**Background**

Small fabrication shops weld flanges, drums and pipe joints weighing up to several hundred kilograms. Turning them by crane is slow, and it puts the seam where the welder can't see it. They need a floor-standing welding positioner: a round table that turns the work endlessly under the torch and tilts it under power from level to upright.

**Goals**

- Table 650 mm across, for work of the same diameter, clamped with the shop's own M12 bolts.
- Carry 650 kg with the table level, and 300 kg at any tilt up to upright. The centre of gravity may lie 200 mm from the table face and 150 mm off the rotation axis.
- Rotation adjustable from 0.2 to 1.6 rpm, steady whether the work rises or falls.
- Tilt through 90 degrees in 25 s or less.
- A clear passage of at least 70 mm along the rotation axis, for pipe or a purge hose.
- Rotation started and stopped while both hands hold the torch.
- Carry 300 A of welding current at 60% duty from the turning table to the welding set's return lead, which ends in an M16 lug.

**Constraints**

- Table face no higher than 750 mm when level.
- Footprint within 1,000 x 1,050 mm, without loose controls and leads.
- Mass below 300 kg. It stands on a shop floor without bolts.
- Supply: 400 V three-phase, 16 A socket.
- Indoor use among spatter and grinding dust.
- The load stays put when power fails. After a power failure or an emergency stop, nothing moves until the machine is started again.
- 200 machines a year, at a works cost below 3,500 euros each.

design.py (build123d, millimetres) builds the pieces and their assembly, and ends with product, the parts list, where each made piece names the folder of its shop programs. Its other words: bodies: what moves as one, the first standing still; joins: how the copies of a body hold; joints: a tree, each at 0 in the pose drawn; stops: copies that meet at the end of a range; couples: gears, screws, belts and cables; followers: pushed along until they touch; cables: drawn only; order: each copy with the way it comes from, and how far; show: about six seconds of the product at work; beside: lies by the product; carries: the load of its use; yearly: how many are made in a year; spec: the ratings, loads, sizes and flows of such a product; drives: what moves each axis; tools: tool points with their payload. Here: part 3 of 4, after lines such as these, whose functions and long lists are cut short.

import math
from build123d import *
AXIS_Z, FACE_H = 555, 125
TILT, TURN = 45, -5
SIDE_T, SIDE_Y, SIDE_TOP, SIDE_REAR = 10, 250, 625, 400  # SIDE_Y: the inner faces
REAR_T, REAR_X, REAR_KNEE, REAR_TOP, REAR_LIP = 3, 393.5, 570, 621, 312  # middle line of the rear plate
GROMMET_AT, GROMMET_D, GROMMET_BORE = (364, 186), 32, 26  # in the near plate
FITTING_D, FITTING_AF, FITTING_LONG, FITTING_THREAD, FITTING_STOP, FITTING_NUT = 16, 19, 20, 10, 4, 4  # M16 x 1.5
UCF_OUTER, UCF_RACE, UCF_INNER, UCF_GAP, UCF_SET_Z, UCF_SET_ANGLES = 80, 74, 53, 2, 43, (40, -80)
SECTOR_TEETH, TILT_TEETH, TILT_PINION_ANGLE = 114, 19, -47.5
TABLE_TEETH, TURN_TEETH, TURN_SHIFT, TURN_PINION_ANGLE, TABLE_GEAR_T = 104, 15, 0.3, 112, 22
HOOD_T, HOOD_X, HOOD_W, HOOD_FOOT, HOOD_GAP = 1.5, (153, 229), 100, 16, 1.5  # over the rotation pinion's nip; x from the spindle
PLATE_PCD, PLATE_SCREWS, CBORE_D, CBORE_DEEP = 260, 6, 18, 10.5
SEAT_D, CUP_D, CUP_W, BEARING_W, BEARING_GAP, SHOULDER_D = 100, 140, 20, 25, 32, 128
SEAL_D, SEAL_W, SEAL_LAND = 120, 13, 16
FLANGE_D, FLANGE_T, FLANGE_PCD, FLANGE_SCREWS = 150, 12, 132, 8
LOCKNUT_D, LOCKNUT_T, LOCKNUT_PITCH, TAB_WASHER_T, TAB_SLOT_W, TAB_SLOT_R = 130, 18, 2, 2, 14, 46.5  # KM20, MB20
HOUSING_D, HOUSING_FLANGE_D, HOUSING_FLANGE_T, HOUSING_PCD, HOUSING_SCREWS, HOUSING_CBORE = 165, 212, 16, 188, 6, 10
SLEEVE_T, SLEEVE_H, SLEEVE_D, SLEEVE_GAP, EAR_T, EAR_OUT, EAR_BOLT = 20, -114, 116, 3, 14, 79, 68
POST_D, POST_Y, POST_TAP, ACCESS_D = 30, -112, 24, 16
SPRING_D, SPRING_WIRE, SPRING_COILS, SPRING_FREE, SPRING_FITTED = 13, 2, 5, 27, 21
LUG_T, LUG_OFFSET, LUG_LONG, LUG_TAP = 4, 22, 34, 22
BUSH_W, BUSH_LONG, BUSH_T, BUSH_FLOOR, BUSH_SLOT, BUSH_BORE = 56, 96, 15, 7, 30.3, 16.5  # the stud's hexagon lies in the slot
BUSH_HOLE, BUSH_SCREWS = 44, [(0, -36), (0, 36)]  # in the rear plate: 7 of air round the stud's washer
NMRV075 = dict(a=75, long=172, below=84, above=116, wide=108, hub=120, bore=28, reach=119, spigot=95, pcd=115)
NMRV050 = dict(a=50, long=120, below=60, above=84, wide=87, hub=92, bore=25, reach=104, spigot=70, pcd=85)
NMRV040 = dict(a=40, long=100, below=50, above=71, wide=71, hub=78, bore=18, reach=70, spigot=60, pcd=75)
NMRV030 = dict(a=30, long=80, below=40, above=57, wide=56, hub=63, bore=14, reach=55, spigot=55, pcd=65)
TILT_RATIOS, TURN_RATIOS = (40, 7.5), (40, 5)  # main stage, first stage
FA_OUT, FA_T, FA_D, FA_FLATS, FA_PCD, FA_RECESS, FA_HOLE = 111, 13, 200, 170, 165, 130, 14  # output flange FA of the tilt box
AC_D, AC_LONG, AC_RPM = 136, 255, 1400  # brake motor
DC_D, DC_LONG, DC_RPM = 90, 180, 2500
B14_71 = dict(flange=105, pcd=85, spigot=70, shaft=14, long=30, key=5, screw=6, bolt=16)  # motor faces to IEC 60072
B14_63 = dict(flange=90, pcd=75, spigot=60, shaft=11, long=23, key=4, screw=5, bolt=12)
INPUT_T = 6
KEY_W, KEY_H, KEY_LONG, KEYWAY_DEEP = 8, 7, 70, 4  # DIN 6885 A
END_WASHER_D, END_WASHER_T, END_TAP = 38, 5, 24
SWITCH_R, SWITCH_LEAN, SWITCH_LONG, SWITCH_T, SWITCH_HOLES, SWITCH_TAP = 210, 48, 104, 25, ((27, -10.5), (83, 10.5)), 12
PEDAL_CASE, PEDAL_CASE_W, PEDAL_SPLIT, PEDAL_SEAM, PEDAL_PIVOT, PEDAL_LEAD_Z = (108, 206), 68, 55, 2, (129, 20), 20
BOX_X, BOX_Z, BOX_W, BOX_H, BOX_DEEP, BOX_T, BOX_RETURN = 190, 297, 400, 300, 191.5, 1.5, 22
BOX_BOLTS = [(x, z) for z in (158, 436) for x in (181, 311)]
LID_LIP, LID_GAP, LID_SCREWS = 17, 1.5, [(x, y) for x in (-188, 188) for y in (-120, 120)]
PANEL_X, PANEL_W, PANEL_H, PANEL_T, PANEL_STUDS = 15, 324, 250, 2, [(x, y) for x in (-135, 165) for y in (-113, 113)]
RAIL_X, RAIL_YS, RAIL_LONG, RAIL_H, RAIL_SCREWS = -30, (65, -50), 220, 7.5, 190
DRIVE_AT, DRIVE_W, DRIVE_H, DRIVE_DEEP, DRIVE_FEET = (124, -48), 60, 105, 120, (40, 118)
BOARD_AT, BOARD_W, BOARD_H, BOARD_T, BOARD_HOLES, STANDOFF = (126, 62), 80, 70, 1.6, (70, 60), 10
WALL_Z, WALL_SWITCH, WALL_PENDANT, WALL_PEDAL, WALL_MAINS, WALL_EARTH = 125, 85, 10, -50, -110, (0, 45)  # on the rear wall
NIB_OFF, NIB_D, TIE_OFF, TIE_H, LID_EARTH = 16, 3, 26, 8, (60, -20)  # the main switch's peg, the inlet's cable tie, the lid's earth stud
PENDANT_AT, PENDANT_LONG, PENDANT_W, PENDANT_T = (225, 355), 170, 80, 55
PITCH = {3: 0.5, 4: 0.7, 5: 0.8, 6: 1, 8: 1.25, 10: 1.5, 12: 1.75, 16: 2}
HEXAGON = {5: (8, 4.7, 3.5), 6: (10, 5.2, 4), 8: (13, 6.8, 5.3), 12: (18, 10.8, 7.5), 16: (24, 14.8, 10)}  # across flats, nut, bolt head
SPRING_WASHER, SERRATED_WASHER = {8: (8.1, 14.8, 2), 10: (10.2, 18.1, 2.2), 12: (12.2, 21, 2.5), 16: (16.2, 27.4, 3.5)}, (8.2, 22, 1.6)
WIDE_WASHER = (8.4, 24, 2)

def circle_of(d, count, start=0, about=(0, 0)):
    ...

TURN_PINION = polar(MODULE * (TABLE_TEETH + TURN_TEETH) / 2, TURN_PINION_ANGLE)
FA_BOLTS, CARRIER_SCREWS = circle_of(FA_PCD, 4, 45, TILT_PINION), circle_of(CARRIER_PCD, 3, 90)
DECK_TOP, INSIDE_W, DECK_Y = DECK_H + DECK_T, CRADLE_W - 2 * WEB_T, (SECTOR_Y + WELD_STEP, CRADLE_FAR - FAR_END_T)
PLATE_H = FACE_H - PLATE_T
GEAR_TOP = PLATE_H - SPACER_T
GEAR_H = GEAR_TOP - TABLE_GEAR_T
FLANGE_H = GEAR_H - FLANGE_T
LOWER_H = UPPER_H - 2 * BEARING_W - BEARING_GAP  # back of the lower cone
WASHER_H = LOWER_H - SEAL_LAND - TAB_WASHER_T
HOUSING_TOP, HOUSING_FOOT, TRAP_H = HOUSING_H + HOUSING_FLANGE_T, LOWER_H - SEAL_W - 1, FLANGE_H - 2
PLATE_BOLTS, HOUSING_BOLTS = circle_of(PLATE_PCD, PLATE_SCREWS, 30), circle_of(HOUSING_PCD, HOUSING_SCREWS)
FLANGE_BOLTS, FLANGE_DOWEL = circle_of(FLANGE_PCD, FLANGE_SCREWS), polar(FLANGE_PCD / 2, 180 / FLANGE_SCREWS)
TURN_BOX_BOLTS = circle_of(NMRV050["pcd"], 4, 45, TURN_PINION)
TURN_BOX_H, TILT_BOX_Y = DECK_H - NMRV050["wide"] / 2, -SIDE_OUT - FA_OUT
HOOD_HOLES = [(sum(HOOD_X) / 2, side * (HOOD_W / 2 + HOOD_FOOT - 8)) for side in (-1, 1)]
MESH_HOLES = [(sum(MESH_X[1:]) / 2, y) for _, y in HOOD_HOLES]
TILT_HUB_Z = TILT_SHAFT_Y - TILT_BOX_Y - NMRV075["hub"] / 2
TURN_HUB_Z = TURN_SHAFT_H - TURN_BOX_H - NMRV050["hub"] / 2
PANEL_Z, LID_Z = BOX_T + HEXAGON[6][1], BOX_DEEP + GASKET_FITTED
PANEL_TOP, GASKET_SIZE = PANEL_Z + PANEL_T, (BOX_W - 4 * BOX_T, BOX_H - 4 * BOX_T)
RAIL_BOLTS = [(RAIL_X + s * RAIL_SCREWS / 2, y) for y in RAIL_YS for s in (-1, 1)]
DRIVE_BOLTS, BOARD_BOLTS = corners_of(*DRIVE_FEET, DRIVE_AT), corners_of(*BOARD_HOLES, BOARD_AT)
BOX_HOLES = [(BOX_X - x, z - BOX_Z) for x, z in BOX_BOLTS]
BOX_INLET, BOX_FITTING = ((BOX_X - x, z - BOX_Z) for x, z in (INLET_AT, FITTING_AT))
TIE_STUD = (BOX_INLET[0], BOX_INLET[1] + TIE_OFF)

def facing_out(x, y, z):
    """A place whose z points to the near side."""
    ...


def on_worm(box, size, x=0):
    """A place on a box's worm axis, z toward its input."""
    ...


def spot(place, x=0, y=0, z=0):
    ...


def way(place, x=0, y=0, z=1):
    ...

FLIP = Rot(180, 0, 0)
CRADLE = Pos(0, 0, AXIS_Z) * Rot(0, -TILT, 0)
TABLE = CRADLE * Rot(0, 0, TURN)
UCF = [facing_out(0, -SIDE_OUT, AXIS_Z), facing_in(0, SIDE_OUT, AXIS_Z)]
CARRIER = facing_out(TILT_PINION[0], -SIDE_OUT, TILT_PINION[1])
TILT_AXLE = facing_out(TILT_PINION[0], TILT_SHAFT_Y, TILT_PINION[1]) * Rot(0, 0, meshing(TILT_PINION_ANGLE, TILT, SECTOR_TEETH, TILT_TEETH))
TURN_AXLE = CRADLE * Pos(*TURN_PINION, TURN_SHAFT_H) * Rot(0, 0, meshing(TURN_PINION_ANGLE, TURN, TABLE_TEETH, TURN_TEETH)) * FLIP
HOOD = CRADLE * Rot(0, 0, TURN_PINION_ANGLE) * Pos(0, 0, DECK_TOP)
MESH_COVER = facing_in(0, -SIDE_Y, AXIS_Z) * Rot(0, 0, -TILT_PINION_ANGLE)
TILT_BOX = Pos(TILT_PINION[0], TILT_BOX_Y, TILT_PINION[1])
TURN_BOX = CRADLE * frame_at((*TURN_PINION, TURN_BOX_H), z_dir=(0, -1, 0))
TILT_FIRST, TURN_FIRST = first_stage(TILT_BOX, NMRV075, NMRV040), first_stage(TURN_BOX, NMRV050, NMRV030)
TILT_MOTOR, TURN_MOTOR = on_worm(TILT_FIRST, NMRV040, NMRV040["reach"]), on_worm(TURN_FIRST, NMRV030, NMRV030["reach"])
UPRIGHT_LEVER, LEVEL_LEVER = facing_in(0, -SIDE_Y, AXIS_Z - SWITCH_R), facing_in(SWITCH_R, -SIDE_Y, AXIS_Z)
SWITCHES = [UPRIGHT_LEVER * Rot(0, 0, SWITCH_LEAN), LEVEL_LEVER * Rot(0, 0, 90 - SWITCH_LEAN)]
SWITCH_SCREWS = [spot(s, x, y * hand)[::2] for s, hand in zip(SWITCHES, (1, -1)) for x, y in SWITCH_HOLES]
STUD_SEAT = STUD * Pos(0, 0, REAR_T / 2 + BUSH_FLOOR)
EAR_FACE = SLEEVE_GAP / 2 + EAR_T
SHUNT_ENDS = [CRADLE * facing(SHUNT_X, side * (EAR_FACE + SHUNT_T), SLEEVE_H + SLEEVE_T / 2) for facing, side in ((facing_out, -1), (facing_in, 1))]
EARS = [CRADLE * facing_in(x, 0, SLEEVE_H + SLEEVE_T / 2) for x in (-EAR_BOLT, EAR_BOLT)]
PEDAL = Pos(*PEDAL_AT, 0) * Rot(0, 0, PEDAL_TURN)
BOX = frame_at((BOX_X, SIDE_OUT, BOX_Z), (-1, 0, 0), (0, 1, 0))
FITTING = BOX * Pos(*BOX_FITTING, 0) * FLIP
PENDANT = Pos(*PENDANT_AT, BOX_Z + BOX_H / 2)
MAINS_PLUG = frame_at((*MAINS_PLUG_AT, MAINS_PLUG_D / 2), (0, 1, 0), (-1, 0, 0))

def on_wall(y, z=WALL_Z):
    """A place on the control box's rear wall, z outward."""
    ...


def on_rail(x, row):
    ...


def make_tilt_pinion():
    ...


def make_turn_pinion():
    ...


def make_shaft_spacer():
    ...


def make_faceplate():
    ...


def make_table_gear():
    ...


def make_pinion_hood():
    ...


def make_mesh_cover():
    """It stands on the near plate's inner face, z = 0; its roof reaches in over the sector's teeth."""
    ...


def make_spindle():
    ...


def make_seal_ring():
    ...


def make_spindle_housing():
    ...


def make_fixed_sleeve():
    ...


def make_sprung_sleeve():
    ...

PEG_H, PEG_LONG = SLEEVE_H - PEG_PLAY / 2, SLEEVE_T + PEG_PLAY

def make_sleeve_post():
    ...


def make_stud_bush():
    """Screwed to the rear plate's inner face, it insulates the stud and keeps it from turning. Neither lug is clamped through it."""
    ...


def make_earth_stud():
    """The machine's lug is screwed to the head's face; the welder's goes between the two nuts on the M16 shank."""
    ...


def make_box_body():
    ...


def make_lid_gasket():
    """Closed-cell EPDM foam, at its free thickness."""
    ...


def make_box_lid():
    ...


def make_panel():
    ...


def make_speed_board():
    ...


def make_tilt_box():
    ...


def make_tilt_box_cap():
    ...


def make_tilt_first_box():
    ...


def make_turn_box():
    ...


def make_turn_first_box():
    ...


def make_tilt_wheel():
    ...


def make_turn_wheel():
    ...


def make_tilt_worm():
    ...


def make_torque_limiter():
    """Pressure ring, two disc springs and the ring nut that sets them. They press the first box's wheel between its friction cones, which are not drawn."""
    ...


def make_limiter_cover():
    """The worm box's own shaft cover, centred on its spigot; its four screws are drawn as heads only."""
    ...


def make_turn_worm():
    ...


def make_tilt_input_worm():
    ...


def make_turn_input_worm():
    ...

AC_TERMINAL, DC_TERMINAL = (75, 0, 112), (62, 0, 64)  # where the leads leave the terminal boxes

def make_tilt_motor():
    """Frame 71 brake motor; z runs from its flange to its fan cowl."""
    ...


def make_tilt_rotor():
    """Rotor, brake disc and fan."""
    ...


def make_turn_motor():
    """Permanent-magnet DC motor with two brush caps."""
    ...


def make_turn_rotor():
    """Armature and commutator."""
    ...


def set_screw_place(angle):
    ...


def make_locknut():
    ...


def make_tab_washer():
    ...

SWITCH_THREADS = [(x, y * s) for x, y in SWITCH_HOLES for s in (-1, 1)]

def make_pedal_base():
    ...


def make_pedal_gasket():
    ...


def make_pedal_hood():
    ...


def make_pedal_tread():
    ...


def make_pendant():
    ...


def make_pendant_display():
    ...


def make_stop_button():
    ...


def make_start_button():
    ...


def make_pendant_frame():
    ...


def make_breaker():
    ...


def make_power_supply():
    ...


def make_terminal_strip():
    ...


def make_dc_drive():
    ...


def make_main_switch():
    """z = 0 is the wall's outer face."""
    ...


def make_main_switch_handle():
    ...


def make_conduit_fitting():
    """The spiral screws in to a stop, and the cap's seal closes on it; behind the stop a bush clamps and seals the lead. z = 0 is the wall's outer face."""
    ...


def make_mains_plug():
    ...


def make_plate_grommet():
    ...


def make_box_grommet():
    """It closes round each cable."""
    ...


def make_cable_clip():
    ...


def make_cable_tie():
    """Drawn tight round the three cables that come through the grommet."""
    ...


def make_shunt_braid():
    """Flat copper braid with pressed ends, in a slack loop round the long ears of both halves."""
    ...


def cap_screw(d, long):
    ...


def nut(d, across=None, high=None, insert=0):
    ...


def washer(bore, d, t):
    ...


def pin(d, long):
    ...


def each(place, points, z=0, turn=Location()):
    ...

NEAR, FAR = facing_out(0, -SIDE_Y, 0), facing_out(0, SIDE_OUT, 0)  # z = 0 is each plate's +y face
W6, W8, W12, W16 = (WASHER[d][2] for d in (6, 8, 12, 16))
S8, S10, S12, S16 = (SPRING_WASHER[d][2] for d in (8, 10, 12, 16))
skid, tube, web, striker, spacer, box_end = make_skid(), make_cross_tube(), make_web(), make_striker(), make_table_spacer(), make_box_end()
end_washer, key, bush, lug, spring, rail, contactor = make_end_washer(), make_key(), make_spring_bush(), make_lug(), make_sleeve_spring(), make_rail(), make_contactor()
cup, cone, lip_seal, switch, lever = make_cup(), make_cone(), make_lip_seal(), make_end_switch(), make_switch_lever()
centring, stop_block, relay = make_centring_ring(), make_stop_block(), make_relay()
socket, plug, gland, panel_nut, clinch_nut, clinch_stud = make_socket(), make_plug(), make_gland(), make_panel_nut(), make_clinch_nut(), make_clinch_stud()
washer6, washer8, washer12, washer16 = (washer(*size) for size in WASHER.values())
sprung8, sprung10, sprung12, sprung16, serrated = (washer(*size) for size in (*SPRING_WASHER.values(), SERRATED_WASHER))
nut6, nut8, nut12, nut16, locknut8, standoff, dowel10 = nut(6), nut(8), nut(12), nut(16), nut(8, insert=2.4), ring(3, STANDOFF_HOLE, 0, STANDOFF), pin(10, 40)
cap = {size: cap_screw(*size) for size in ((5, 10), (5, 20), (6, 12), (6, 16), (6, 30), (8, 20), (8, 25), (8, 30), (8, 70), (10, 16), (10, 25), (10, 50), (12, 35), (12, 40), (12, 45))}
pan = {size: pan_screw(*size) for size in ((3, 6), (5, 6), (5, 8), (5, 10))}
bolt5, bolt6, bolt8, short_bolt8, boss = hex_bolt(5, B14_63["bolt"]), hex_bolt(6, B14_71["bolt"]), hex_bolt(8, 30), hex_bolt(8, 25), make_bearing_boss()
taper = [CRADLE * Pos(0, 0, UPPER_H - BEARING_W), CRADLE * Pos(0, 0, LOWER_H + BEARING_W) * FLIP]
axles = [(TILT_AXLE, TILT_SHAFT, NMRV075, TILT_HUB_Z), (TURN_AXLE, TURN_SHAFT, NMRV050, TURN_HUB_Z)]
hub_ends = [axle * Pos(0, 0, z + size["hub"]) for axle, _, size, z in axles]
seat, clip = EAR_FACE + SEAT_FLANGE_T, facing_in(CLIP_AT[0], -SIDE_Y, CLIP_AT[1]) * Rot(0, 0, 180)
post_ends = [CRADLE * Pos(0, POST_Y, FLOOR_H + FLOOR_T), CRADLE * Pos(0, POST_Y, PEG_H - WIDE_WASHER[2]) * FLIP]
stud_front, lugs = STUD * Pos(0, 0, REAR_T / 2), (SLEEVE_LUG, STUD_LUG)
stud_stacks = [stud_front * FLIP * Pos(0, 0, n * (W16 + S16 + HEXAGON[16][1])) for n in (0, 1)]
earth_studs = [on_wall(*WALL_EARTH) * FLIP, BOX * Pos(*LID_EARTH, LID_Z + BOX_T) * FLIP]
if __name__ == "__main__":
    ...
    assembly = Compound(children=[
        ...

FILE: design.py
        TILT_AXLE * make_tilt_pinion(),  # Tilt pinion shaft-1
        TILT_AXLE * make_shaft_spacer(),  # Shaft spacer-1
        TURN_AXLE * make_turn_pinion(),  # Rotation pinion shaft-1
        *[axle * Pos(size["bore"] / 2 - KEYWAY_DEEP, 0, shaft["key"]) * key for axle, shaft, size, _ in axles],  # Key
        *[p * end_washer for p in hub_ends],  # End washer
        *[p * Pos(0, 0, END_WASHER_T) * cap[10, 25] for p in hub_ends],  # End screw
        TILT_BOX * make_tilt_box(),  # Tilt reducer case-1
        on_worm(TILT_BOX, NMRV075, -NMRV075["long"] / 2) * make_tilt_box_cap(),  # Tilt reducer cap-1
        TILT_AXLE * Pos(0, 0, TILT_HUB_Z + NMRV075["hub"] / 2) * make_tilt_wheel(),  # Tilt worm wheel-1
        on_worm(TILT_BOX, NMRV075) * make_tilt_worm(),  # Tilt worm-1
        on_worm(TILT_BOX, NMRV075, NMRV075["reach"] + (NMRV040["wide"] + NMRV040["hub"]) / 2) * make_torque_limiter(),  # Tilt torque limiter-1
        on_worm(TILT_BOX, NMRV075, NMRV075["reach"] + NMRV040["wide"]) * make_limiter_cover(),  # Tilt limiter cover-1
        TILT_FIRST * make_tilt_first_box(),  # Tilt first stage case-1
        TILT_MOTOR * make_tilt_motor(),  # Tilt motor stator-1
        TILT_MOTOR * make_tilt_rotor(),  # Tilt motor rotor-1
        on_worm(TILT_FIRST, NMRV040) * make_tilt_input_worm(),  # Tilt input worm-1
        *[p * bolt6 for p in each(TILT_MOTOR, circle_of(B14_71["pcd"], 4), -INPUT_T, FLIP)],  # Tilt motor bolt
        *[p * cap[12, 40] for p in each(NEAR, FA_BOLTS, 0, FLIP)],  # Reducer screw
        *[p * washer12 for p in each(NEAR, FA_BOLTS, SIDE_T + FA_T)],  # Reducer washer
        *[p * sprung12 for p in each(NEAR, FA_BOLTS, SIDE_T + FA_T + W12)],  # Reducer spring washer
        *[p * nut12 for p in each(NEAR, FA_BOLTS, SIDE_T + FA_T + W12 + S12)],  # Reducer nut
        *[p * switch for p in SWITCHES],  # End switch
        *[p * lever for p in (UPRIGHT_LEVER * Rot(0, 0, -90), LEVEL_LEVER * Rot(0, 0, 180))],  # Switch lever
        *[p * cap[5, 20] for p in each(NEAR, SWITCH_SCREWS, SIDE_T)],  # Switch screw
        clip * make_cable_clip(),  # Cable clip-1
        clip * Pos(0, 0, 2) * cap_screw(5, 12),  # Clip screw-1
        MESH_COVER * make_mesh_cover(),  # Mesh cover-1
        *[p * cap[5, 10] for p in each(MESH_COVER, MESH_HOLES, HOOD_T)],  # Mesh cover screw
        CRADLE * make_spindle_housing(),  # Spindle housing-1
        *[p * cap[10, 16] for p in each(CRADLE, HOUSING_BOLTS, HOUSING_TOP - HOUSING_CBORE)],  # Housing screw
        *[p * cup for p in taper],  # Spindle bearing cup
        *[p * cone for p in taper],  # Spindle bearing cone
        *[p * Pos(0, 0, BEARING_W + 1) * lip_seal for p in taper],  # Lip seal
        TABLE * make_spindle(),  # Spindle-1
        TABLE * Pos(0, 0, LOWER_H - SEAL_LAND) * make_seal_ring(),  # Seal ring-1
        TABLE * Pos(0, 0, WASHER_H) * make_tab_washer(),  # Tab washer-1
        TABLE * Pos(0, 0, WASHER_H - LOCKNUT_T) * make_locknut(),  # Locknut-1
        TABLE * Pos(0, 0, GEAR_H) * make_table_gear(),  # Table gear-1
        *[p * cap[8, 30] for p in each(TABLE, FLANGE_BOLTS, GEAR_TOP)],  # Gear screw
        TABLE * Pos(*FLANGE_DOWEL, FLANGE_H + 1) * pin(8, 24),  # Gear dowel-1
        *[p * spacer for p in each(TABLE, PLATE_BOLTS, GEAR_TOP)],  # Table spacer
        TABLE * Pos(0, 0, PLATE_H) * make_faceplate(),  # Faceplate-1
        *[p * cap[10, 50] for p in each(TABLE, PLATE_BOLTS, FACE_H - CBORE_DEEP)],  # Faceplate screw
        TURN_BOX * make_turn_box(),  # Rotation reducer case-1
        TURN_AXLE * Pos(0, 0, TURN_HUB_Z + NMRV050["hub"] / 2) * make_turn_wheel(),  # Rotation worm wheel-1
        on_worm(TURN_BOX, NMRV050) * make_turn_worm(),  # Rotation worm-1
        TURN_FIRST * make_turn_first_box(),  # Rotation first stage case-1
        TURN_MOTOR * make_turn_motor(),  # Rotation motor stator-1
        TURN_MOTOR * make_turn_rotor(),  # Rotation motor rotor-1
        TURN_MOTOR * Pos(*DC_TERMINAL) * gland,  # Conduit gland-1
        on_worm(TURN_FIRST, NMRV030) * make_turn_input_worm(),  # Rotation input worm-1
        *[p * bolt5 for p in each(TURN_MOTOR, circle_of(B14_63["pcd"], 4), -INPUT_T, FLIP)],  # Rotation motor bolt
        *[p * sprung8 for p in each(CRADLE, TURN_BOX_BOLTS, DECK_TOP)],  # Rotation reducer washer
        *[p * short_bolt8 for p in each(CRADLE, TURN_BOX_BOLTS, DECK_TOP + S8)],  # Rotation reducer screw
        HOOD * make_pinion_hood(),  # Pinion hood-1
        *[p * cap[5, 10] for p in each(HOOD, HOOD_HOLES, HOOD_T)],  # Hood screw
        CRADLE * Pos(0, POST_Y, PEG_H) * make_sleeve_post(),  # Sleeve post-1
        *[p * sprung8 for p in post_ends],  # Post washer
        post_ends[0] * Pos(0, 0, S8) * cap[8, 25],  # Post screw-1
        CRADLE * Pos(0, 0, SLEEVE_H) * make_fixed_sleeve(),  # Fixed earth sleeve-1
        CRADLE * Pos(0, 0, SLEEVE_H) * Rot(0, 0, 180) * make_sprung_sleeve(),  # Sprung earth sleeve-1
        CRADLE * Pos(0, POST_Y, PEG_H) * FLIP * washer(*WIDE_WASHER),  # Sleeve washer-1
        post_ends[1] * Pos(0, 0, S8) * cap[8, 25],  # Sleeve screw-1
        *[p * Pos(0, 0, EAR_FACE) * bush for p in EARS],  # Spring bush
        *[p * Pos(0, 0, seat) * spring for p in EARS],  # Sleeve spring
        *[p * Pos(0, 0, seat + SPRING_FITTED) * washer8 for p in EARS],  # Spring seat washer
        *[p * Pos(0, 0, seat + SPRING_FITTED + W8) * cap[8, 70] for p in EARS],  # Spring screw
        *[p * FLIP * Pos(0, 0, EAR_FACE) * locknut8 for p in EARS],  # Spring nut
        CRADLE * Pos(0, 0, SLEEVE_H + SLEEVE_T / 2) * make_shunt_braid(),  # Shunt braid-1
        *[p * washer8 for p in SHUNT_ENDS],  # Shunt washer
        *[p * Pos(0, 0, W8) * sprung8 for p in SHUNT_ENDS],  # Shunt spring washer
        *[p * Pos(0, 0, W8 + S8) * cap[8, 20] for p in SHUNT_ENDS],  # Shunt screw
        *[p * lug for p in lugs],  # Earth lug
        *[p * Pos(0, 0, LUG_T) * sprung10 for p in lugs],  # Lug washer
        *[p * Pos(0, 0, LUG_T + S10) * cap[10, 25] for p in lugs],  # Lug screw
        stud_front * make_stud_bush(),  # Stud bush-1
        *[p * cap[6, 30] for p in each(stud_front, BUSH_SCREWS, -REAR_T, FLIP)],  # Bush screw
        *[p * washer6 for p in each(stud_front, BUSH_SCREWS, BUSH_T)],  # Bush washer
        *[p * nut6 for p in each(stud_front, BUSH_SCREWS, BUSH_T + W6)],  # Bush nut
        STUD_SEAT * make_earth_stud(),  # Earth stud-1
        *[p * washer16 for p in stud_stacks],  # Stud washer
        *[p * Pos(0, 0, W16) * sprung16 for p in stud_stacks],  # Stud spring washer
        *[p * Pos(0, 0, W16 + S16) * nut16 for p in stud_stacks],  # Stud nut
        BOX * make_box_body(),  # Box body-1
        *[BOX * Rot(0, 0, a) * facing_out(0, BOX_H / 2, 0) * box_end for a in (180, 0)],  # Box end
        BOX * Pos(0, 0, BOX_DEEP) * make_lid_gasket(),  # Lid gasket-1
        BOX * Pos(0, 0, LID_Z) * make_box_lid(),  # Box lid-1
        *[p * clinch_nut for p in each(BOX, LID_SCREWS, BOX_DEEP - BOX_T, FLIP)],  # Clinch nut
        *[p * pan[5, 10] for p in each(BOX, LID_SCREWS, LID_Z + BOX_T)],  # Lid screw
        *[p * bolt8 for p in each(BOX, BOX_HOLES, BOX_T)],  # Box bolt
        *[p * serrated for p in each(FAR, BOX_BOLTS, SIDE_T)],  # Box washer
        *[p * nut8 for p in each(FAR, BOX_BOLTS, SIDE_T + SERRATED_WASHER[2])],  # Box nut
        *[p * clinch_stud for p in each(BOX, PANEL_STUDS + [TIE_STUD]) + earth_studs],  # Clinch stud
        *[p * nut6 for z in (BOX_T, PANEL_TOP) for p in each(BOX, PANEL_STUDS, z)],  # Panel nut
        *[p * Pos(0, 0, BOX_T + n * HEXAGON[6][1]) * nut6 for p in earth_studs for n in (0, 1)],  # Protective earth nut

        BOX * Pos(*BOX_INLET, BOX_T) * make_cable_tie(),  # Cable tie-1
        BOX * Pos(*TIE_STUD, BOX_T + TIE_H) * nut6,  # Tie nut-1
        BOX * Pos(0, 0, PANEL_Z) * make_panel(),  # Panel-1
        *[BOX * Pos(RAIL_X, y, PANEL_TOP) * rail for y in RAIL_YS],  # DIN rail
        *[p * pan[5, 6] for p in each(BOX, RAIL_BOLTS, PANEL_TOP + 1)],  # Rail screw
        on_rail(-108, 0) * make_breaker(),  # Breaker-1
        on_rail(-68, 0) * relay,  # Phase relay-1
        on_rail(-44, 0) * relay,  # Load monitor-1
        *[on_rail(x, 0) * contactor for x in (-8, 39)],  # Tilt contactor
        on_rail(54, 1) * contactor,  # Run contactor-1
        on_rail(7, 1) * contactor,  # Main contactor-1
        on_rail(-35, 1) * make_power_supply(),  # Power supply-1
        on_rail(-96, 1) * make_terminal_strip(),  # Terminal strip-1
        BOX * Pos(*DRIVE_AT, PANEL_TOP) * make_dc_drive(),  # DC drive-1
        *[p * pan[5, 8] for p in each(BOX, DRIVE_BOLTS, PANEL_TOP + 2)],  # Drive screw
        *[p * clinch_nut for p in each(BOX, DRIVE_BOLTS + RAIL_BOLTS, PANEL_Z, FLIP)],  # Panel clinch nut
        *[p * standoff for p in each(BOX, BOARD_BOLTS, PANEL_Z)],  # Standoff
        BOX * Pos(*BOARD_AT, PANEL_Z + STANDOFF) * make_speed_board(),  # Speed board-1
        *[p * pan[3, 6] for p in each(BOX, BOARD_BOLTS, PANEL_Z + STANDOFF + BOARD_T)],  # Board screw
        on_wall(WALL_SWITCH) * make_main_switch(),  # Main switch-1
        on_wall(WALL_SWITCH) * make_main_switch_handle(),  # Main switch handle-1
        on_wall(WALL_PENDANT) * socket,  # Pendant socket-1
        on_wall(WALL_PEDAL) * socket,  # Pedal socket-1
        on_wall(WALL_PENDANT) * plug,  # Pendant plug-1
        on_wall(WALL_PEDAL) * plug,  # Pedal plug-1
        on_wall(WALL_MAINS) * gland,  # Mains gland-1
        *[on_wall(y) * FLIP * Pos(0, 0, BOX_T) * panel_nut for y in (WALL_PENDANT, WALL_PEDAL, WALL_MAINS)],  # Wall nut
        NEAR * Pos(*GROMMET_AT, 0) * make_plate_grommet(),  # Plate grommet-1
        BOX * Pos(*BOX_INLET, -SIDE_T) * make_box_grommet(),  # Box grommet-1
        FITTING * make_conduit_fitting(),  # Conduit fitting-1
        BOX * Pos(*BOX_FITTING, BOX_T) * nut(FITTING_D, FITTING_AF, FITTING_NUT),  # Fitting nut-1
        MAINS_PLUG * make_mains_plug(),  # Mains plug-1
        PENDANT * make_pendant(),  # Pendant-1
        PENDANT * make_pendant_display(),  # Pendant display-1
        PENDANT * make_pendant_frame(),  # Pendant frame-1
        PENDANT * Pos(45, 19, PENDANT_T) * make_stop_button(),  # Stop button-1
        PENDANT * Pos(15, 0, PENDANT_T) * make_start_button(),  # Start button-1
        PEDAL * make_pedal_base(),  # Pedal base-1
        PEDAL * make_pedal_gasket(),  # Pedal gasket-1
        PEDAL * make_pedal_hood(),  # Pedal hood-1
        PEDAL * make_pedal_tread(),  # Pedal tread-1
    ])

# ---- The product
BLACK, STEEL, ZINC, BLACKENED, GREY = "#262628 paint", "steel", "zinc steel", "blackened steel", "#646666 paint"
TILT_DRIVE, AC_MOTOR = "double worm gearbox NMRL 040 / NMRV 075 300:1 with friction torque limiter and output flange", "brake motor 71B4 B14 400 V 0.37 kW with thermal cut-out"
TURN_DRIVE, DC_MOTOR = "double worm gearbox NMRV 030/050 200:1", "brushed DC motor 63 B14 180 V 300 W with thermal cut-out"
FLANGE_UNIT, TAPER, SPHERICAL = "flange bearing unit UCF208 with 106 H8 centring recess", "tapered roller bearing 32920 100x140x25", "sealed spherical roller bearing BS2-2206-2RS 30x62x25"
END_SWITCH, PEDAL_UNIT = "limit switch with adjustable roller lever, ME-8108 mounting, 250 V 5 A", "hooded foot switch 250 V 10 A"
PENDANT_UNIT = "control pendant 24 V with 10k speed knob, direction selector, spring-return tilt selector, display, start button and emergency stop"


def made(folder, material, finish, **more):
    return {"folder": folder, "material": material, "finish": finish, **more}


def bought(name, finish, material, grams, **more):
    return {"bought": name, "finish": finish, "material": material, "grams": grams, **more}


def thread(male, d, pitch, start, end):
    return {"male": male, "d": d, "pitch": pitch, "from": list(start), "to": list(end)}


def face_threads(motor):
    d = motor["screw"]
    return [thread(False, d, PITCH[d], (*at, 0), (*at, 2 * d)) for at in circle_of(motor["pcd"], 4)]


def copies(name, count=1, first=1):
    return [f"{name}-{n}" for n in range(first, first + count)]


def put(names, place=None, towards=(0, 0, 1), travel=60):
    """A step of assembly: the copies come from that side of a place."""
    return {"put": [names] if isinstance(names, str) else names, "from": way(place or Location(), *towards), "travel": travel}


UP, DOWN, FROM_NEAR, FROM_FAR, FROM_FRONT, FROM_REAR = (0, 0, 1), (0, 0, -1), (0, -1, 0), (0, 1, 0), (-1, 0, 0), (1, 0, 0)
S235, S355, C45, CRMO, DC01, PHENOLIC = "mild steel S235", "structural steel S355", "steel C45", "alloy steel 42CrMo4", "steel DC01", "phenolic laminate"

PIECES = {
    "Skid": made("skid", S235, BLACK),
    "Near side plate": made("near_side_plate", S355, BLACK),
    "Far side plate": made("far_side_plate", S235, BLACK),
    "Bearing boss": made("bearing_boss", S355, BLACK),
    "Stop block": made("stop_block", S355, BLACK),
    "Centring ring": made("centring_ring", S355, BLACKENED),
    "Cross tube": made("cross_tube", S235, BLACK),
    "Rear plate": made("rear_plate", S235, BLACK),
    "Guard": made("guard", DC01, BLACK),
    "Cradle deck": made("cradle_deck", S355, BLACK),
    "Cradle web": made("cradle_web", S355, BLACK),
    "Cradle near end": made("cradle_near_end", S355, BLACK),
    "Cradle far end": made("cradle_far_end", S355, BLACK),
    "Cradle floor": made("cradle_floor", S355, BLACK),
    "Near trunnion": made("near_trunnion", S355, BLACK),
    "Far trunnion": made("far_trunnion", S355, BLACK),
    "Sector": made("sector", CRMO, BLACKENED),
    "Striker": made("striker", S355, BLACKENED),
    "Bearing carrier": made("bearing_carrier", C45, BLACKENED),
    "Tilt pinion shaft": made("tilt_pinion_shaft", CRMO, BLACKENED),
    "Rotation pinion shaft": made("rotation_pinion_shaft", CRMO, BLACKENED),
    "Shaft spacer": made("shaft_spacer", S355, BLACKENED),
    "End washer": made("end_washer", S355, BLACKENED),
    "Spindle housing": made("spindle_housing", "cast iron", BLACK),
    "Spindle": made("spindle", C45, BLACKENED),
    "Seal ring": made("seal_ring", C45, STEEL),
    "Table gear": made("table_gear", CRMO, BLACKENED),
    "Pinion hood": made("pinion_hood", DC01, BLACK),
    "Mesh cover": made("mesh_cover", DC01, BLACK),
    "Table spacer": made("table_spacer", S355, BLACKENED),
    "Faceplate": made("faceplate", S355, STEEL),
    "Sleeve post": made("sleeve_post", PHENOLIC, "#6b3d22 plastic"),
    "Stud bush": made("stud_bush", PHENOLIC, "#6b3d22 plastic"),
    "Spring bush": made("spring_bush", PHENOLIC, "#6b3d22 plastic"),
    "Earth stud": made("earth_stud", "brass C360", "brass"),
    "Fixed earth sleeve": made("fixed_earth_sleeve", "brass C360", "brass"),
    "Sprung earth sleeve": made("sprung_earth_sleeve", "brass C360", "brass"),
    "Sleeve spring": made("sleeve_spring", "spring steel", STEEL),
    "Box body": made("box_body", DC01, GREY),
    "Box end": made("box_end", DC01, GREY),
    "Box lid": made("box_lid", DC01, GREY),
    "Lid gasket": made("lid_gasket", "foam", "black rubber"),
    "Panel": made("panel", "galvanised steel DX51D", ZINC),
    "Speed board": made("speed_board", "FR4", "green plastic"),
    "Flange bearing housing": bought(FLANGE_UNIT, "#2f4d3b paint", "cast iron", 1150),
    "Flange bearing outer ring": bought(FLANGE_UNIT, STEEL, "steel", 200),
    "Flange bearing seals": bought(FLANGE_UNIT, BLACKENED, "steel", 100),
    "Flange bearing inner ring": bought(FLANGE_UNIT, STEEL, "steel", 300, threads=[thread(False, 8, 1.25, spot(set_screw_place(a), z=-1.5), spot(set_screw_place(a), z=-8)) for a in UCF_SET_ANGLES]),
    "Pinion bearing outer ring": bought(SPHERICAL, STEEL, "steel", 230),
    "Pinion bearing inner ring": bought(SPHERICAL, STEEL, "steel", 110),
    "Circlip": bought("circlip DIN 472 62x2", BLACKENED, "spring steel", 12),
    "Spindle bearing cup": bought(TAPER, STEEL, "steel", 350),
    "Spindle bearing cone": bought(TAPER, STEEL, "steel", 800),
    "Lip seal": bought("radial shaft seal 120x140x13 NBR", "black rubber", "rubber NBR", 70),
    "Tab washer": bought("tab washer MB20", STEEL, "steel", 60),
    "Locknut": bought("locknut KM20 M100x2", STEEL, "steel", 700, threads=[thread(False, SEAT_D, LOCKNUT_PITCH, (0, 0, 0), (0, 0, LOCKNUT_T))]),
    "Stop pin": bought("hardened dowel pin ISO 8734 16x40", BLACKENED, "steel", 62),
    "Key": bought("parallel key DIN 6885 A 8x7x70", STEEL, "steel", 30),
    "Tilt reducer case": bought(TILT_DRIVE, "#c6c8ca paint", "aluminium", 5200),
    "Tilt reducer cap": bought(TILT_DRIVE, "#5c5e60 plastic", "steel", 40),
    "Tilt worm wheel": bought(TILT_DRIVE, "bronze", "bronze", 2900),
    "Tilt worm": bought(TILT_DRIVE, STEEL, "steel", 1600),
    "Tilt torque limiter": bought(TILT_DRIVE, BLACKENED, "steel", 180),
    "Tilt limiter cover": bought(TILT_DRIVE, "black plastic", "PA6", 45),
    "Tilt first stage case": bought(TILT_DRIVE, "#c6c8ca paint", "aluminium", 1500),
    "Tilt input worm": bought(TILT_DRIVE, STEEL, "steel", 180),
    "Tilt motor stator": bought(AC_MOTOR, "#8d9296 paint", "aluminium", 5800, threads=face_threads(B14_71)),
    "Tilt motor rotor": bought(AC_MOTOR, STEEL, "steel", 2000),
    "Rotation reducer case": bought(TURN_DRIVE, "#c6c8ca paint", "aluminium", 1900,
                                    threads=[thread(False, 8, 1.25, (x, NMRV050["wide"] / 2, z), (x, NMRV050["wide"] / 2 - 12, z)) for x, z in circle_of(NMRV050["pcd"], 4, 45)]),
    "Rotation worm wheel": bought(TURN_DRIVE, "bronze", "bronze", 1100),
    "Rotation worm": bought(TURN_DRIVE, STEEL, "steel", 650),
    "Rotation first stage case": bought(TURN_DRIVE, "#c6c8ca paint", "aluminium", 800),
    "Rotation input worm": bought(TURN_DRIVE, STEEL, "steel", 80),
    "Rotation motor stator": bought(DC_MOTOR, "#3a3a3c paint", "steel", 2700,
                                    threads=[*face_threads(B14_63), thread(False, 20, 1.5, DC_TERMINAL, (*DC_TERMINAL[:2], DC_TERMINAL[2] - 12))]),
    "Rotation motor rotor": bought(DC_MOTOR, "copper", "steel", 1600),
    "End switch": bought(END_SWITCH, "#7d8082 plastic", "zinc", 110, threads=[thread(False, 5, PITCH[5], (*at, 0), (*at, SWITCH_TAP)) for at in SWITCH_THREADS]),
    "Switch lever": bought(END_SWITCH, ZINC, "steel", 25),
    "Pedal base": bought(PEDAL_UNIT, "#c4c4c4 paint", "aluminium", 450),
    "Pedal gasket": bought(PEDAL_UNIT, "black rubber", "rubber NBR", 6),
    "Pedal hood": bought(PEDAL_UNIT, "#c4c4c4 paint", "aluminium", 250),
    "Pedal tread": bought(PEDAL_UNIT, "#c4c4c4 paint", "aluminium", 150),
    "Pendant": bought(PENDANT_UNIT, "black plastic", "ABS", 380),
    "Pendant display": bought(PENDANT_UNIT, "#7a1010 plastic", "PC", 20),
    "Pendant frame": bought(PENDANT_UNIT, "white paint", "steel", 120),
    "Stop button": bought(PENDANT_UNIT, "#d02018 plastic", "PC", 40),
    "Start button": bought(PENDANT_UNIT, "#1f8a3c plastic", "PC", 15),
    "DIN rail": bought("top-hat rail EN 60715 35x7.5", ZINC, "steel", 72),
    "Breaker": bought("circuit breaker 3 pole 400 V 6 A", "white plastic", "PA6", 300),
    "Tilt contactor": bought("contactor 3 pole 400 V 25 A, coil 24 V DC, with interlock contact", "#d5d5d0 plastic", "PA6", 330),
    "Main contactor": bought("contactor 3 pole 400 V 25 A, coil 24 V DC, with holding contact", "#d5d5d0 plastic", "PA6", 330),
    "Run contactor": bought("contactor 3 pole 220 V DC 8 A, coil 24 V DC, with auxiliary contact", "#d5d5d0 plastic", "PA6", 330),
    "Phase relay": bought("phase sequence and phase loss relay 3 x 400 V", "#d5d5d0 plastic", "PA6", 130),
    "Load monitor": bought("motor load monitor 3 x 400 V 5 A, true power, trips in 0.1 s, with start delay from the motor's first current, set to 1 s", "#d5d5d0 plastic", "PA6", 200),
    "Terminal strip": bought("terminal strip 14 way three tier 500 V 24 A", "grey plastic", "PA6", 160),
    "Power supply": bought("rail power supply 230 V AC to 24 V DC 1.5 A, fused", "grey plastic", "PC", 120),
    "DC drive": bought("four-quadrant DC drive 230 V AC to 180 V DC 3.4 A with isolated inputs, IR compensation, current limit, ramps, heat sink and fuse", "#34383c paint", "aluminium", 650),
    "Main switch": bought("cam switch 4 pole 400 V 20 A with earth terminal", "#2c62a8 plastic", "PA6", 110, threads=[thread(True, 22, 1, (0, 0, 0), (0, 0, 9))]),
    "Main switch handle": bought("handle for 22 mm cam switch", "#d02018 plastic", "PA6", 35, threads=[thread(False, 22, 1, (0, 0, 0), (0, 0, 11))]),
    **{f"{name} socket": bought(f"panel socket M20 {pins} pin 5 A", "nickel", "zinc", 30, threads=[thread(True, 20, 1.5, (0, 0, 0), (0, 0, -14)), thread(True, 20, 1.5, (0, 0, 4), (0, 0, 14))])
       for name, pins in (("Pendant", 14), ("Pedal", 2))},
    **{f"{name} plug": bought(f"keyed screw plug M20 {pins} pin 5 A", "nickel", "zinc", 40, threads=[thread(False, 20, 1.5, (0, 0, 5), (0, 0, 14))]) for name, pins in (("Pendant", 14), ("Pedal", 2))},
    "Mains gland": bought("cable gland M20x1.5", "black plastic", "PA6", 12, threads=[thread(True, 20, 1.5, (0, 0, 0), (0, 0, -10))]),
    "Conduit gland": bought("conduit gland M20x1.5 with cable clamp", "nickel", "brass", 40, threads=[thread(True, 20, 1.5, (0, 0, 0), (0, 0, -10))]),
    "Conduit fitting": bought("conduit gland M16x1.5 for 9 mm spiral conduit, with seal and cable clamp", "nickel", "brass", 28, threads=[thread(True, FITTING_D, 1.5, (0, 0, 0), (0, 0, -FITTING_THREAD))]),
    "Fitting nut": bought("gland nut M16x1.5 with earthing teeth", "nickel", "brass", 4, threads=[thread(False, FITTING_D, 1.5, (0, 0, 0), (0, 0, FITTING_NUT))]),
    "Wall nut": bought("gland nut M20x1.5", "nickel", "brass", 9, threads=[thread(False, 20, 1.5, (0, 0, 0), (0, 0, 5))]),
    "Mains plug": bought("CEE plug 5 pin 400 V 16 A", "#c0281e plastic", "PA6", 170),
    "Plate grommet": bought("grommet 32 mm for 10 mm plate", "black rubber", "rubber", 8),
    "Box grommet": bought("sealing grommet 25 mm for 12 mm plate, for cables 1 x 9 and 2 x 6", "black rubber", "rubber", 7),
    "Cable clip": bought("P-clip 6 mm", "black plastic", "PA6", 2),
    "Earth lug": bought("angled cable lug 50 mm2 M10", "copper", "copper", 45),
    "Shunt braid": bought("flexible copper braid 50 mm2 with pressed ends, M8, 140 long", "copper", "copper", 80),
    "Cable tie": bought("cable tie with mount for an M6 stud", "black plastic", "PA6", 3),
    **{name: bought(f"spring washer DIN 127 M{d}", ZINC, "spring steel", grams) for name, d, grams in (
        ("Spring washer", 12, 4), ("Reducer spring washer", 12, 4), ("Lug washer", 10, 3), ("Post washer", 8, 2), ("Rotation reducer washer", 8, 2),
        ("Shunt spring washer", 8, 2), ("Stud spring washer", 16, 9))},
    "Sleeve washer": bought("wide washer ISO 7093 M8", ZINC, "steel", 6),
    "Box washer": bought("serrated contact washer NF E 25-511 L M8", ZINC, "spring steel", 4),  # bites through the coat, for the frame's earth
    "Stud washer": {"bought": "ISO7089 M16", "finish": "brass"},
    "Stud nut": {"bought": "ISO4032 M16", "finish": "brass"},
    **{name: {"bought": size, "finish": STEEL if "ISO2338" in size else ZINC} for size, names in {
        "ISO4026 M8x8": ["Set screw"], "ISO4762 M5x10": ["Hood screw", "Mesh cover screw"], "ISO4762 M5x12": ["Clip screw"], "ISO4762 M5x20": ["Switch screw"], "ISO4762 M6x12": ["Guard screw", "Carrier screw"],
        "ISO4762 M6x16": ["Striker screw"], "ISO4762 M6x30": ["Bush screw"], "ISO4762 M8x20": ["Shunt screw"], "ISO4762 M8x25": ["Post screw", "Sleeve screw"], "ISO4762 M8x30": ["Gear screw"], "ISO4762 M8x70": ["Spring screw"],
        "ISO4762 M10x16": ["Housing screw"], "ISO4762 M10x25": ["End screw", "Lug screw"], "ISO4762 M10x50": ["Faceplate screw"],
        "ISO4762 M12x35": ["Bearing screw"], "ISO4762 M12x40": ["Reducer screw"], "ISO4762 M12x45": ["Sector screw"],
        "ISO4017 M5x12": ["Rotation motor bolt"], "ISO4017 M6x16": ["Tilt motor bolt"], "ISO4017 M8x25": ["Rotation reducer screw"], "ISO4017 M8x30": ["Box bolt"],
        "ISO7045 M3x6": ["Board screw"], "ISO7045 M5x6": ["Rail screw"], "ISO7045 M5x8": ["Drive screw"], "ISO7045 M5x10": ["Lid screw"],
        "ISO7089 M6": ["Guard washer", "Striker washer", "Bush washer"], "ISO7089 M8": ["Spring seat washer", "Shunt washer"], "ISO7089 M12": ["Bearing washer", "Reducer washer"],
        "ISO4032 M6": ["Panel nut", "Protective earth nut", "Tie nut", "Bush nut"], "ISO4032 M8": ["Box nut"], "ISO4032 M12": ["Reducer nut"], "ISO7040 M8": ["Spring nut"],
        "ISO2338 10x40": ["Sector dowel"], "ISO2338 8x24": ["Gear dowel"], "CLINCH M5": ["Clinch nut", "Panel clinch nut"], "STUD M6x20": ["Clinch stud"], "STANDOFF M3x10": ["Standoff"]}.items() for name in names},
}

CRADLE_PLATES = ["Cradle web-1", "Cradle web-2", "Cradle near end-1", "Cradle far end-1"]
RAIL_DEVICES = [("Breaker-1", 1), ("Phase relay-1", 1), ("Load monitor-1", 1), ("Tilt contactor-1", 1), ("Tilt contactor-2", 1),
                ("Run contactor-1", 2), ("Main contactor-1", 2), ("Power supply-1", 2), ("Terminal strip-1", 2)]
PEDAL_PARTS = ["Pedal base-1", "Pedal gasket-1", "Pedal hood-1", "Pedal tread-1"]
TILT_UNIT = ["Tilt reducer case-1", "Tilt reducer cap-1", "Tilt worm wheel-1", "Tilt worm-1", "Tilt torque limiter-1", "Tilt limiter cover-1", "Tilt first stage case-1", "Tilt input worm-1"]
TURN_UNIT = ["Rotation reducer case-1", "Rotation worm wheel-1", "Rotation worm-1", "Rotation first stage case-1", "Rotation input worm-1"]

BODIES = {
    "frame": ["Skid-1"],
    "cradle": ["Cradle deck-1", *CRADLE_PLATES, "Cradle floor-1", "Near trunnion-1", "Far trunnion-1", *copies("Flange bearing inner ring", 2), *copies("Set screw", 4),
               "Sector-1", *copies("Sector screw", 4), *copies("Sector dowel", 2), "Stop pin-1", *copies("Striker", 2), *copies("Striker washer", 2), *copies("Striker screw", 2),
               "Spindle housing-1", *copies("Housing screw", HOUSING_SCREWS), *copies("Spindle bearing cup", 2), *copies("Lip seal", 2),
               "Rotation reducer case-1", "Rotation first stage case-1", "Rotation motor stator-1", *copies("Rotation motor bolt", 4), "Conduit gland-1", *copies("Rotation reducer washer", 4), *copies("Rotation reducer screw", 4),
               "Pinion hood-1", *copies("Hood screw", 2), "Sleeve post-1", *copies("Post washer", 2), "Post screw-1", "Fixed earth sleeve-1", "Sprung earth sleeve-1", "Sleeve washer-1", "Sleeve screw-1", *copies("Sleeve spring", 2), *copies("Spring seat washer", 2),
               *copies("Spring screw", 2), *copies("Spring nut", 2), *copies("Spring bush", 2), "Earth lug-1", "Lug washer-1", "Lug screw-1",
               "Shunt braid-1", *copies("Shunt washer", 2), *copies("Shunt spring washer", 2), *copies("Shunt screw", 2)],
    "table": ["Spindle-1", *copies("Spindle bearing cone", 2), "Seal ring-1", "Tab washer-1", "Locknut-1", "Table gear-1", *copies("Gear screw", FLANGE_SCREWS), "Gear dowel-1",
              *copies("Table spacer", PLATE_SCREWS), "Faceplate-1", *copies("Faceplate screw", PLATE_SCREWS)],
    "tilt pinion": ["Tilt pinion shaft-1", "Pinion bearing inner ring-1", "Shaft spacer-1", "Key-1", "Tilt worm wheel-1", "End washer-1", "End screw-1"],
    "tilt worm": ["Tilt worm-1", "Tilt torque limiter-1"],
    "tilt rotor": ["Tilt motor rotor-1", "Tilt input worm-1"],
    "rotation pinion": ["Rotation pinion shaft-1", "Key-2", "Rotation worm wheel-1", "End washer-2", "End screw-2"],
    "rotation worm": ["Rotation worm-1"],
    "rotation rotor": ["Rotation motor rotor-1", "Rotation input worm-1"],
    "upright lever": ["Switch lever-1"],
    "level lever": ["Switch lever-2"],
    "tread": ["Pedal tread-1"],
}

SIDES = ["Near side plate-1", "Far side plate-1"]
# Welds are MIG fillets, but for the one between deck and far end: a single-bevel butt weld through all 12 mm, its root sealed from below, both sides dressed flush.
# The far end takes the webs with 5 mm fillets on both sides, and its trunnion with one round the collar and one in the bore.
# The stop blocks' fillets run all round with a throat of 3 mm, which keeps them clear of the pin's end.
JOINS = [
    *[[side, skid, "weld"] for side, skid in zip(SIDES, copies("Skid", 2))],
    *[[cross, side, "weld"] for cross in (*copies("Cross tube", 2), "Rear plate-1") for side in SIDES],
    ["Rear plate-1", "Cross tube-2", "weld"],
    *[[boss, side, "weld"] for n, side in enumerate(SIDES) for boss in copies("Bearing boss", 4, 4 * n + 1)],
    *[[stop, "Near side plate-1", "weld"] for stop in copies("Stop block", 2)],
    *[[plate, "Cradle deck-1", "weld"] for plate in CRADLE_PLATES],
    *[[end, web, "weld"] for end in (*CRADLE_PLATES[2:], "Cradle floor-1") for web in CRADLE_PLATES[:2]],
    ["Cradle floor-1", "Cradle near end-1", "weld"], ["Near trunnion-1", "Cradle near end-1", "weld"], ["Far trunnion-1", "Cradle far end-1", "weld"],
    *[[end, "Box body-1", "weld"] for end in copies("Box end", 2)],
    *[[part, "Spindle housing-1", "press"] for part in copies("Spindle bearing cup", 2) + copies("Lip seal", 2)],
    ["Spindle bearing cone-1", "Spindle-1", "press"], ["Pinion bearing inner ring-1", "Tilt pinion shaft-1", "press"],
    *[[dowel, "Cradle near end-1", "press"] for dowel in copies("Sector dowel", 2)], ["Gear dowel-1", "Spindle-1", "press"], ["Stop pin-1", "Sector-1", "press"],
    *[[part, "Box body-1", "press"] for part in copies("Clinch nut", 4) + copies("Clinch stud", 6)], ["Clinch stud-7", "Box lid-1", "press"],
    *[[part, "Panel-1", "press"] for part in copies("Standoff", 4) + copies("Panel clinch nut", 8)],
    *[[device, f"DIN rail-{n}", "snap"] for device, n in RAIL_DEVICES],
    ["Circlip-1", "Bearing carrier-1", "snap"], ["Box grommet-1", "Far side plate-1", "press"],
    ["Lid gasket-1", "Box lid-1", "glue"],  # self-adhesive
    ["Pendant-1", "Box end-2", "rests"],
]


def hinge(name, on, moves, place, **more):
    return {"name": name, "type": "hinge", "on": on, "moves": moves, "at": spot(place), "axis": way(place), **more}


JOINTS = [
    hinge("tilt", "frame", "cradle", facing_out(0, 0, AXIS_Z), range=[-TILT, 90 - TILT]),  # from level to upright
    hinge("rotation", "cradle", "table", CRADLE),
    hinge("tilt pinion", "frame", "tilt pinion", CARRIER),
    hinge("tilt worm", "frame", "tilt worm", on_worm(TILT_BOX, NMRV075)),
    hinge("tilt rotor", "frame", "tilt rotor", TILT_MOTOR),
    hinge("rotation pinion", "cradle", "rotation pinion", CRADLE * Pos(*TURN_PINION, TURN_BOX_H)),
    hinge("rotation worm", "cradle", "rotation worm", on_worm(TURN_BOX, NMRV050)),
    hinge("rotation rotor", "cradle", "rotation rotor", TURN_MOTOR),
    hinge("upright lever", "frame", "upright lever", UPRIGHT_LEVER * Pos(0, 0, SWITCH_T), range=[0, 40]),
    hinge("level lever", "frame", "level lever", LEVEL_LEVER * Pos(0, 0, SWITCH_T) * FLIP, range=[0, 40]),
    hinge("pedal", "frame", "tread", PEDAL * facing_out(PEDAL_PIVOT[0], 0, PEDAL_PIVOT[1]), range=[0, 12], holds_by=["Pedal tread-1", "Pedal base-1"]),
]

COUPLES = [
    {"follows": "tilt pinion", "drive": "tilt", "ratio": -SECTOR_TEETH / TILT_TEETH, "between": ["Tilt pinion shaft-1", "Sector-1"]},
    {"follows": "tilt worm", "drive": "tilt pinion", "ratio": TILT_RATIOS[0], "between": ["Tilt worm-1", "Tilt worm wheel-1"], "unit": True},
    {"follows": "tilt rotor", "drive": "tilt worm", "ratio": TILT_RATIOS[1], "between": ["Tilt input worm-1", "Tilt worm-1"], "unit": True},
    {"follows": "rotation pinion", "drive": "rotation", "ratio": -TABLE_TEETH / TURN_TEETH, "between": ["Rotation pinion shaft-1", "Table gear-1"]},
    {"follows": "rotation worm", "drive": "rotation pinion", "ratio": TURN_RATIOS[0], "between": ["Rotation worm-1", "Rotation worm wheel-1"], "unit": True},
    {"follows": "rotation rotor", "drive": "rotation worm", "ratio": TURN_RATIOS[1], "between": ["Rotation input worm-1", "Rotation worm-1"], "unit": True},
]

# Efficiencies, from rest and running: a 40:1 main stage 0.40 and 0.58, a first stage 0.70 and 0.82, the open gears 0.97. At rest both main stages lock themselves.
# Tilt: the torque limiter, between the two boxes, slips at 13.5 N m on the main worm. That starts 1260 N m uphill, and in a jam passes 313 N m to the pinion and 1820 to the cradle,
#   whatever the motor and its rotor's inertia give. The main worm lies behind it, so the load stays held while it slips. The load monitor ends the slipping: from 1 s after each start, it trips at 2 N m of the motor's 2.5.
# Rotation: the motor gives 1.15 N m at 2.1 A, and the DC drive limits it to 2.75 A, 1.5 N m. That starts 565 N m, against 490 rated and 20 of drag from sleeve and seals;
#   running, it gives 143 N m at the pinion and 960 at the table. The rated load runs on 1.5 A.
# The worm boxes bear, rated and at peak, 250 and 350 N m at the tilt pinion, 103 and 147 N m at the rotation pinion.
TILT_RATIO = math.prod(TILT_RATIOS) * SECTOR_TEETH / TILT_TEETH
TURN_RATIO = math.prod(TURN_RATIOS) * TABLE_TEETH / TURN_TEETH
DRIVES = [
    {"joint": "tilt", "by": ["Tilt motor stator-1", "Tilt motor rotor-1"], "rated": 1200, "peak": 1820, "speed": round(6 * AC_RPM / TILT_RATIO, 1), "brake": True},
    {"joint": "rotation", "by": ["Rotation motor stator-1", "Rotation motor rotor-1"], "rated": 490, "peak": 960, "speed": round(6 * DC_RPM / TURN_RATIO, 1), "brake": False},
]


def inside(names, *moves):
    """A step for what is led in through the open control box."""
    return {"put": names, "path": [way(BOX, *move) for move in (*moves, (0, 0, 120))]}


def gearmotor(axis, gearbox, place, face):
    """The motor is bolted to its gearbox on the bench."""
    bolts = [{"put": [f"{axis} motor bolt-{n + 1}"], "path": [way(place, z=-face["bolt"] - 0.5), way(place, 0, y, 0)]} for n, y in enumerate((120, 120, 120, -200))]
    return {"group": f"{axis} gearmotor", "steps": [put(gearbox), put([f"{axis} motor stator-1", f"{axis} motor rotor-1"], place, travel=120), *bolts]}


def flange_unit(n, side):
    four = 4 * n - 3
    return [put(f"Centring ring-{n}", None, side), put([f"Flange bearing {part}-{n}" for part in ("housing", "outer ring", "seals", "inner ring")], None, side),
            *[put(copies(name, 4, four), None, side) for name in ("Bearing washer", "Spring washer", "Bearing screw")],
            *[put(f"Set screw-{2 * n - 1 + k}", UCF[n - 1] * set_screw_place(a), travel=12) for k, a in enumerate(UCF_SET_ANGLES)]]


ORDER = [
    put("Skid-1"), put("Near side plate-1"), put(copies("Bearing boss", 4) + copies("Stop block", 2), None, FROM_FAR), put(copies("Cross tube", 2), None, FROM_FAR),
    {"group": "far side", "steps": [put("Skid-2"), put("Far side plate-1"), put(copies("Bearing boss", 4, 5), None, FROM_NEAR)]},
    put("@far side", None, FROM_FAR), put("Rear plate-1", None, FROM_REAR, 100),
    {"group": "spindle", "steps": [
        put("Spindle housing-1", CRADLE),
        put(["Spindle bearing cup-1", "Spindle bearing cone-1"], CRADLE), put("Lip seal-1", CRADLE),
        put("Spindle-1", CRADLE, UP, 190), put("Gear dowel-1", CRADLE),
        put(["Spindle bearing cup-2", "Spindle bearing cone-2"], CRADLE, DOWN, 120), put("Lip seal-2", CRADLE, DOWN, 100),
        *[put(name, CRADLE, DOWN, 80) for name in ("Seal ring-1", "Tab washer-1", "Locknut-1")]]},
    {"group": "cradle", "steps": [
        {"group": "near end", "steps": [put("Cradle near end-1"), put("Near trunnion-1", None, FROM_NEAR)]},
        {"group": "far end", "steps": [put("Cradle far end-1"), put("Far trunnion-1", None, FROM_FAR)]},
        put("Cradle deck-1", CRADLE), put(["@near end"], CRADLE, DOWN), put(["@far end"], None, FROM_FAR), put(copies("Cradle web", 2), CRADLE, DOWN), put("Cradle floor-1", CRADLE, DOWN, 130),
        put("Sleeve post-1", CRADLE, DOWN), put("Post washer-1", CRADLE), put("Post screw-1", CRADLE),
        put("@spindle", CRADLE, UP, 180), put(copies("Housing screw", HOUSING_SCREWS), CRADLE),
        *[put(name, CRADLE, DOWN) for name in ("Fixed earth sleeve-1", "Sleeve washer-1", "Post washer-2", "Sleeve screw-1", "Sprung earth sleeve-1", "Earth lug-1", "Lug washer-1", "Lug screw-1")],
        *[put(copies(name, 2), None, FROM_FAR, 80) for name in ("Spring bush", "Sleeve spring", "Spring seat washer", "Spring screw")], put(copies("Spring nut", 2), None, FROM_NEAR, 20),
        put("Shunt braid-1", CRADLE, DOWN), *[put(f"Shunt {part}-{n}", end, UP, 30) for n, end in enumerate(SHUNT_ENDS, 1) for part in ("washer", "spring washer", "screw")],
        gearmotor("Rotation", TURN_UNIT, TURN_MOTOR, B14_63), put("@Rotation gearmotor", CRADLE, DOWN, 170),
        put(copies("Rotation reducer washer", 4), CRADLE), put(copies("Rotation reducer screw", 4), CRADLE), put("Conduit gland-1", TURN_MOTOR, UP, 140),
        {"group": "rotation pinion", "steps": [put("Rotation pinion shaft-1", CRADLE), put("Key-2", TURN_AXLE, FROM_REAR, 10)]},
        put("@rotation pinion", CRADLE, UP, 130), put("End washer-2", CRADLE, DOWN), put("End screw-2", CRADLE, DOWN),
        put("Table gear-1", CRADLE), put(copies("Gear screw", FLANGE_SCREWS), CRADLE), put("Pinion hood-1", CRADLE), put(copies("Hood screw", 2), CRADLE),
        {"group": "sector", "steps": [put("Sector-1"), put("Stop pin-1", None, FROM_NEAR)]},
        put(copies("Sector dowel", 2), None, FROM_NEAR), put("@sector", None, FROM_NEAR, 120), put(copies("Sector screw", 4), None, FROM_NEAR),
        *[put(copies(name, 2), CRADLE, UP, 30) for name in ("Striker", "Striker washer", "Striker screw")]]},
    put("Plate grommet-1", None, FROM_NEAR, 20), put(copies("Reducer screw", 4), None, FROM_FAR),
    *[put([f"End switch-{n}", f"Switch lever-{n}"], None, FROM_FAR) for n in (1, 2)], put(copies("Switch screw", 4), None, FROM_NEAR),
    put("Cable clip-1", None, FROM_FAR), put("Clip screw-1", None, FROM_FAR),
    put("Mesh cover-1", None, FROM_FAR), put(copies("Mesh cover screw", 2), None, FROM_FAR),
    put("Stud bush-1", None, FROM_FRONT), put(copies("Bush screw", 2), None, FROM_REAR), *[put(copies(name, 2), None, FROM_FRONT) for name in ("Bush washer", "Bush nut")],
    put("Earth stud-1", None, FROM_FRONT, 80), *[put(f"Stud {part}-{n}", None, FROM_REAR) for n in (1, 2) for part in ("washer", "spring washer", "nut")],
    *[put(name, None, FROM_FRONT) for name in ("Earth lug-2", "Lug washer-2", "Lug screw-2")],
    {"put": ["@cradle"], "path": [[0, 0, 100], [-30, 0, 0], [0, 0, 320]]},  # it comes down ahead of the upper stop block
    *flange_unit(1, FROM_NEAR), *flange_unit(2, FROM_FAR),
    {"group": "tilt pinion", "steps": [
        put("Bearing carrier-1"), put(["Pinion bearing outer ring-1", "Pinion bearing inner ring-1"], None, FROM_FAR), put("Circlip-1", None, FROM_FAR),
        put("Tilt pinion shaft-1", None, FROM_FAR, 220), put("Shaft spacer-1", None, FROM_NEAR, 180), put("Key-1", TILT_AXLE, FROM_REAR, 10)]},
    put("@tilt pinion", None, FROM_NEAR, 80), put(copies("Carrier screw", 3), None, FROM_NEAR),
    gearmotor("Tilt", TILT_UNIT, TILT_MOTOR, B14_71), put("@Tilt gearmotor", None, FROM_NEAR, 180),
    *[{"put": [f"Reducer {part}-{n}"], "path": [[0, -18, 0], [0, 0, 200 if n < 3 else -130], [-300, 0, 0]]} for part in ("washer", "spring washer", "nut") for n in range(1, 5)],
    put("End washer-1", None, FROM_NEAR), put("End screw-1", None, FROM_NEAR),
    put(copies("Table spacer", PLATE_SCREWS), CRADLE), put("Faceplate-1", CRADLE), put(copies("Faceplate screw", PLATE_SCREWS), CRADLE),
    {"group": "panel", "steps": [
        put("Panel-1", BOX), put(copies("Standoff", 4) + copies("Panel clinch nut", 8), BOX, DOWN), put(copies("DIN rail", 2), BOX), put(copies("Rail screw", 4), BOX), put([d for d, _ in RAIL_DEVICES], BOX),
        put("DC drive-1", BOX), put(copies("Drive screw", 4), BOX), put("Speed board-1", BOX), put(copies("Board screw", 4), BOX)]},
    {"group": "box", "steps": [
        put("Box body-1", BOX), put("Box end-1", None, DOWN), put("Box end-2"), *[inside(copies("Clinch nut", 2, n), (0, 0, -10), (x, 0, 0)) for n, x in ((1, 60), (3, -60))],
        put(copies("Clinch stud", 5), BOX, DOWN), put("Clinch stud-6", None, FROM_REAR), put("Conduit fitting-1", BOX, DOWN), put("Fitting nut-1", BOX, UP, 200),
        put(copies("Panel nut", 4), BOX), put("Protective earth nut-1", None, FROM_FRONT), put("Protective earth nut-2", None, FROM_FRONT)]},
    put("@box", BOX), *[inside([f"Box bolt-{n}"], (0, 0, 40), (0, -math.copysign(40, y), 0)) for n, (_, y) in enumerate(BOX_HOLES, 1)],
    put(copies("Box washer", 4), BOX, DOWN, 25), put(copies("Box nut", 4), BOX, DOWN, 25), put("Box grommet-1", BOX, UP, 20),
    *[inside([name], (0, 0, 60), (30, 20, 0)) for name in ("Cable tie-1", "Tie nut-1")],
    put("@panel", BOX, UP, 200), put(copies("Panel nut", 4, 5), BOX),
    inside(["Main switch-1"], (45, 0, 0)), put(["Main switch handle-1", "Pendant socket-1", "Pedal socket-1", "Mains gland-1"], None, FROM_REAR), inside(copies("Wall nut", 3), (45, 0, 0)),
    {"group": "lid", "steps": [put("Box lid-1", BOX), put("Clinch stud-7", BOX), put("Protective earth nut-3", BOX, DOWN), put("Protective earth nut-4", BOX, DOWN), put("Lid gasket-1", BOX, DOWN)]},
    put("@lid", BOX), put(copies("Lid screw", 4), BOX), put(["Pendant plug-1", "Pedal plug-1"], None, FROM_REAR), put("Mains plug-1", None, FROM_FAR, 150),
    put(["Pendant-1", "Pendant display-1", "Pendant frame-1", "Stop button-1", "Start button-1"], None, UP, 100),
    put("Guard-1", None, FROM_NEAR, 240), put(copies("Guard washer", 4), None, FROM_NEAR), put(copies("Guard screw", 4), None, FROM_NEAR),
    put(PEDAL_PARTS, None, FROM_NEAR),
]


def laid(body, place, d, corners):
    """Points of a cable that runs straight between bends of 3.5 diameters."""
    points = [Vector(spot(place, *c)) for c in corners]
    ways = [(b - a).normalized() for a, b in zip(points, points[1:])]
    run = [(points[0], ways[0])]
    for corner, a, b in zip(points[1:], ways, ways[1:]):
        back = 3.5 * d * math.tan(math.radians(a.get_angle(b)) / 2)
        run += [(corner - a * back, a), (corner + b * back, b)]
    return [[body, [round(v, 2) for v in p], [round(v, 3) for v in w]] for p, w in run + [(points[-1], ways[-1])]]
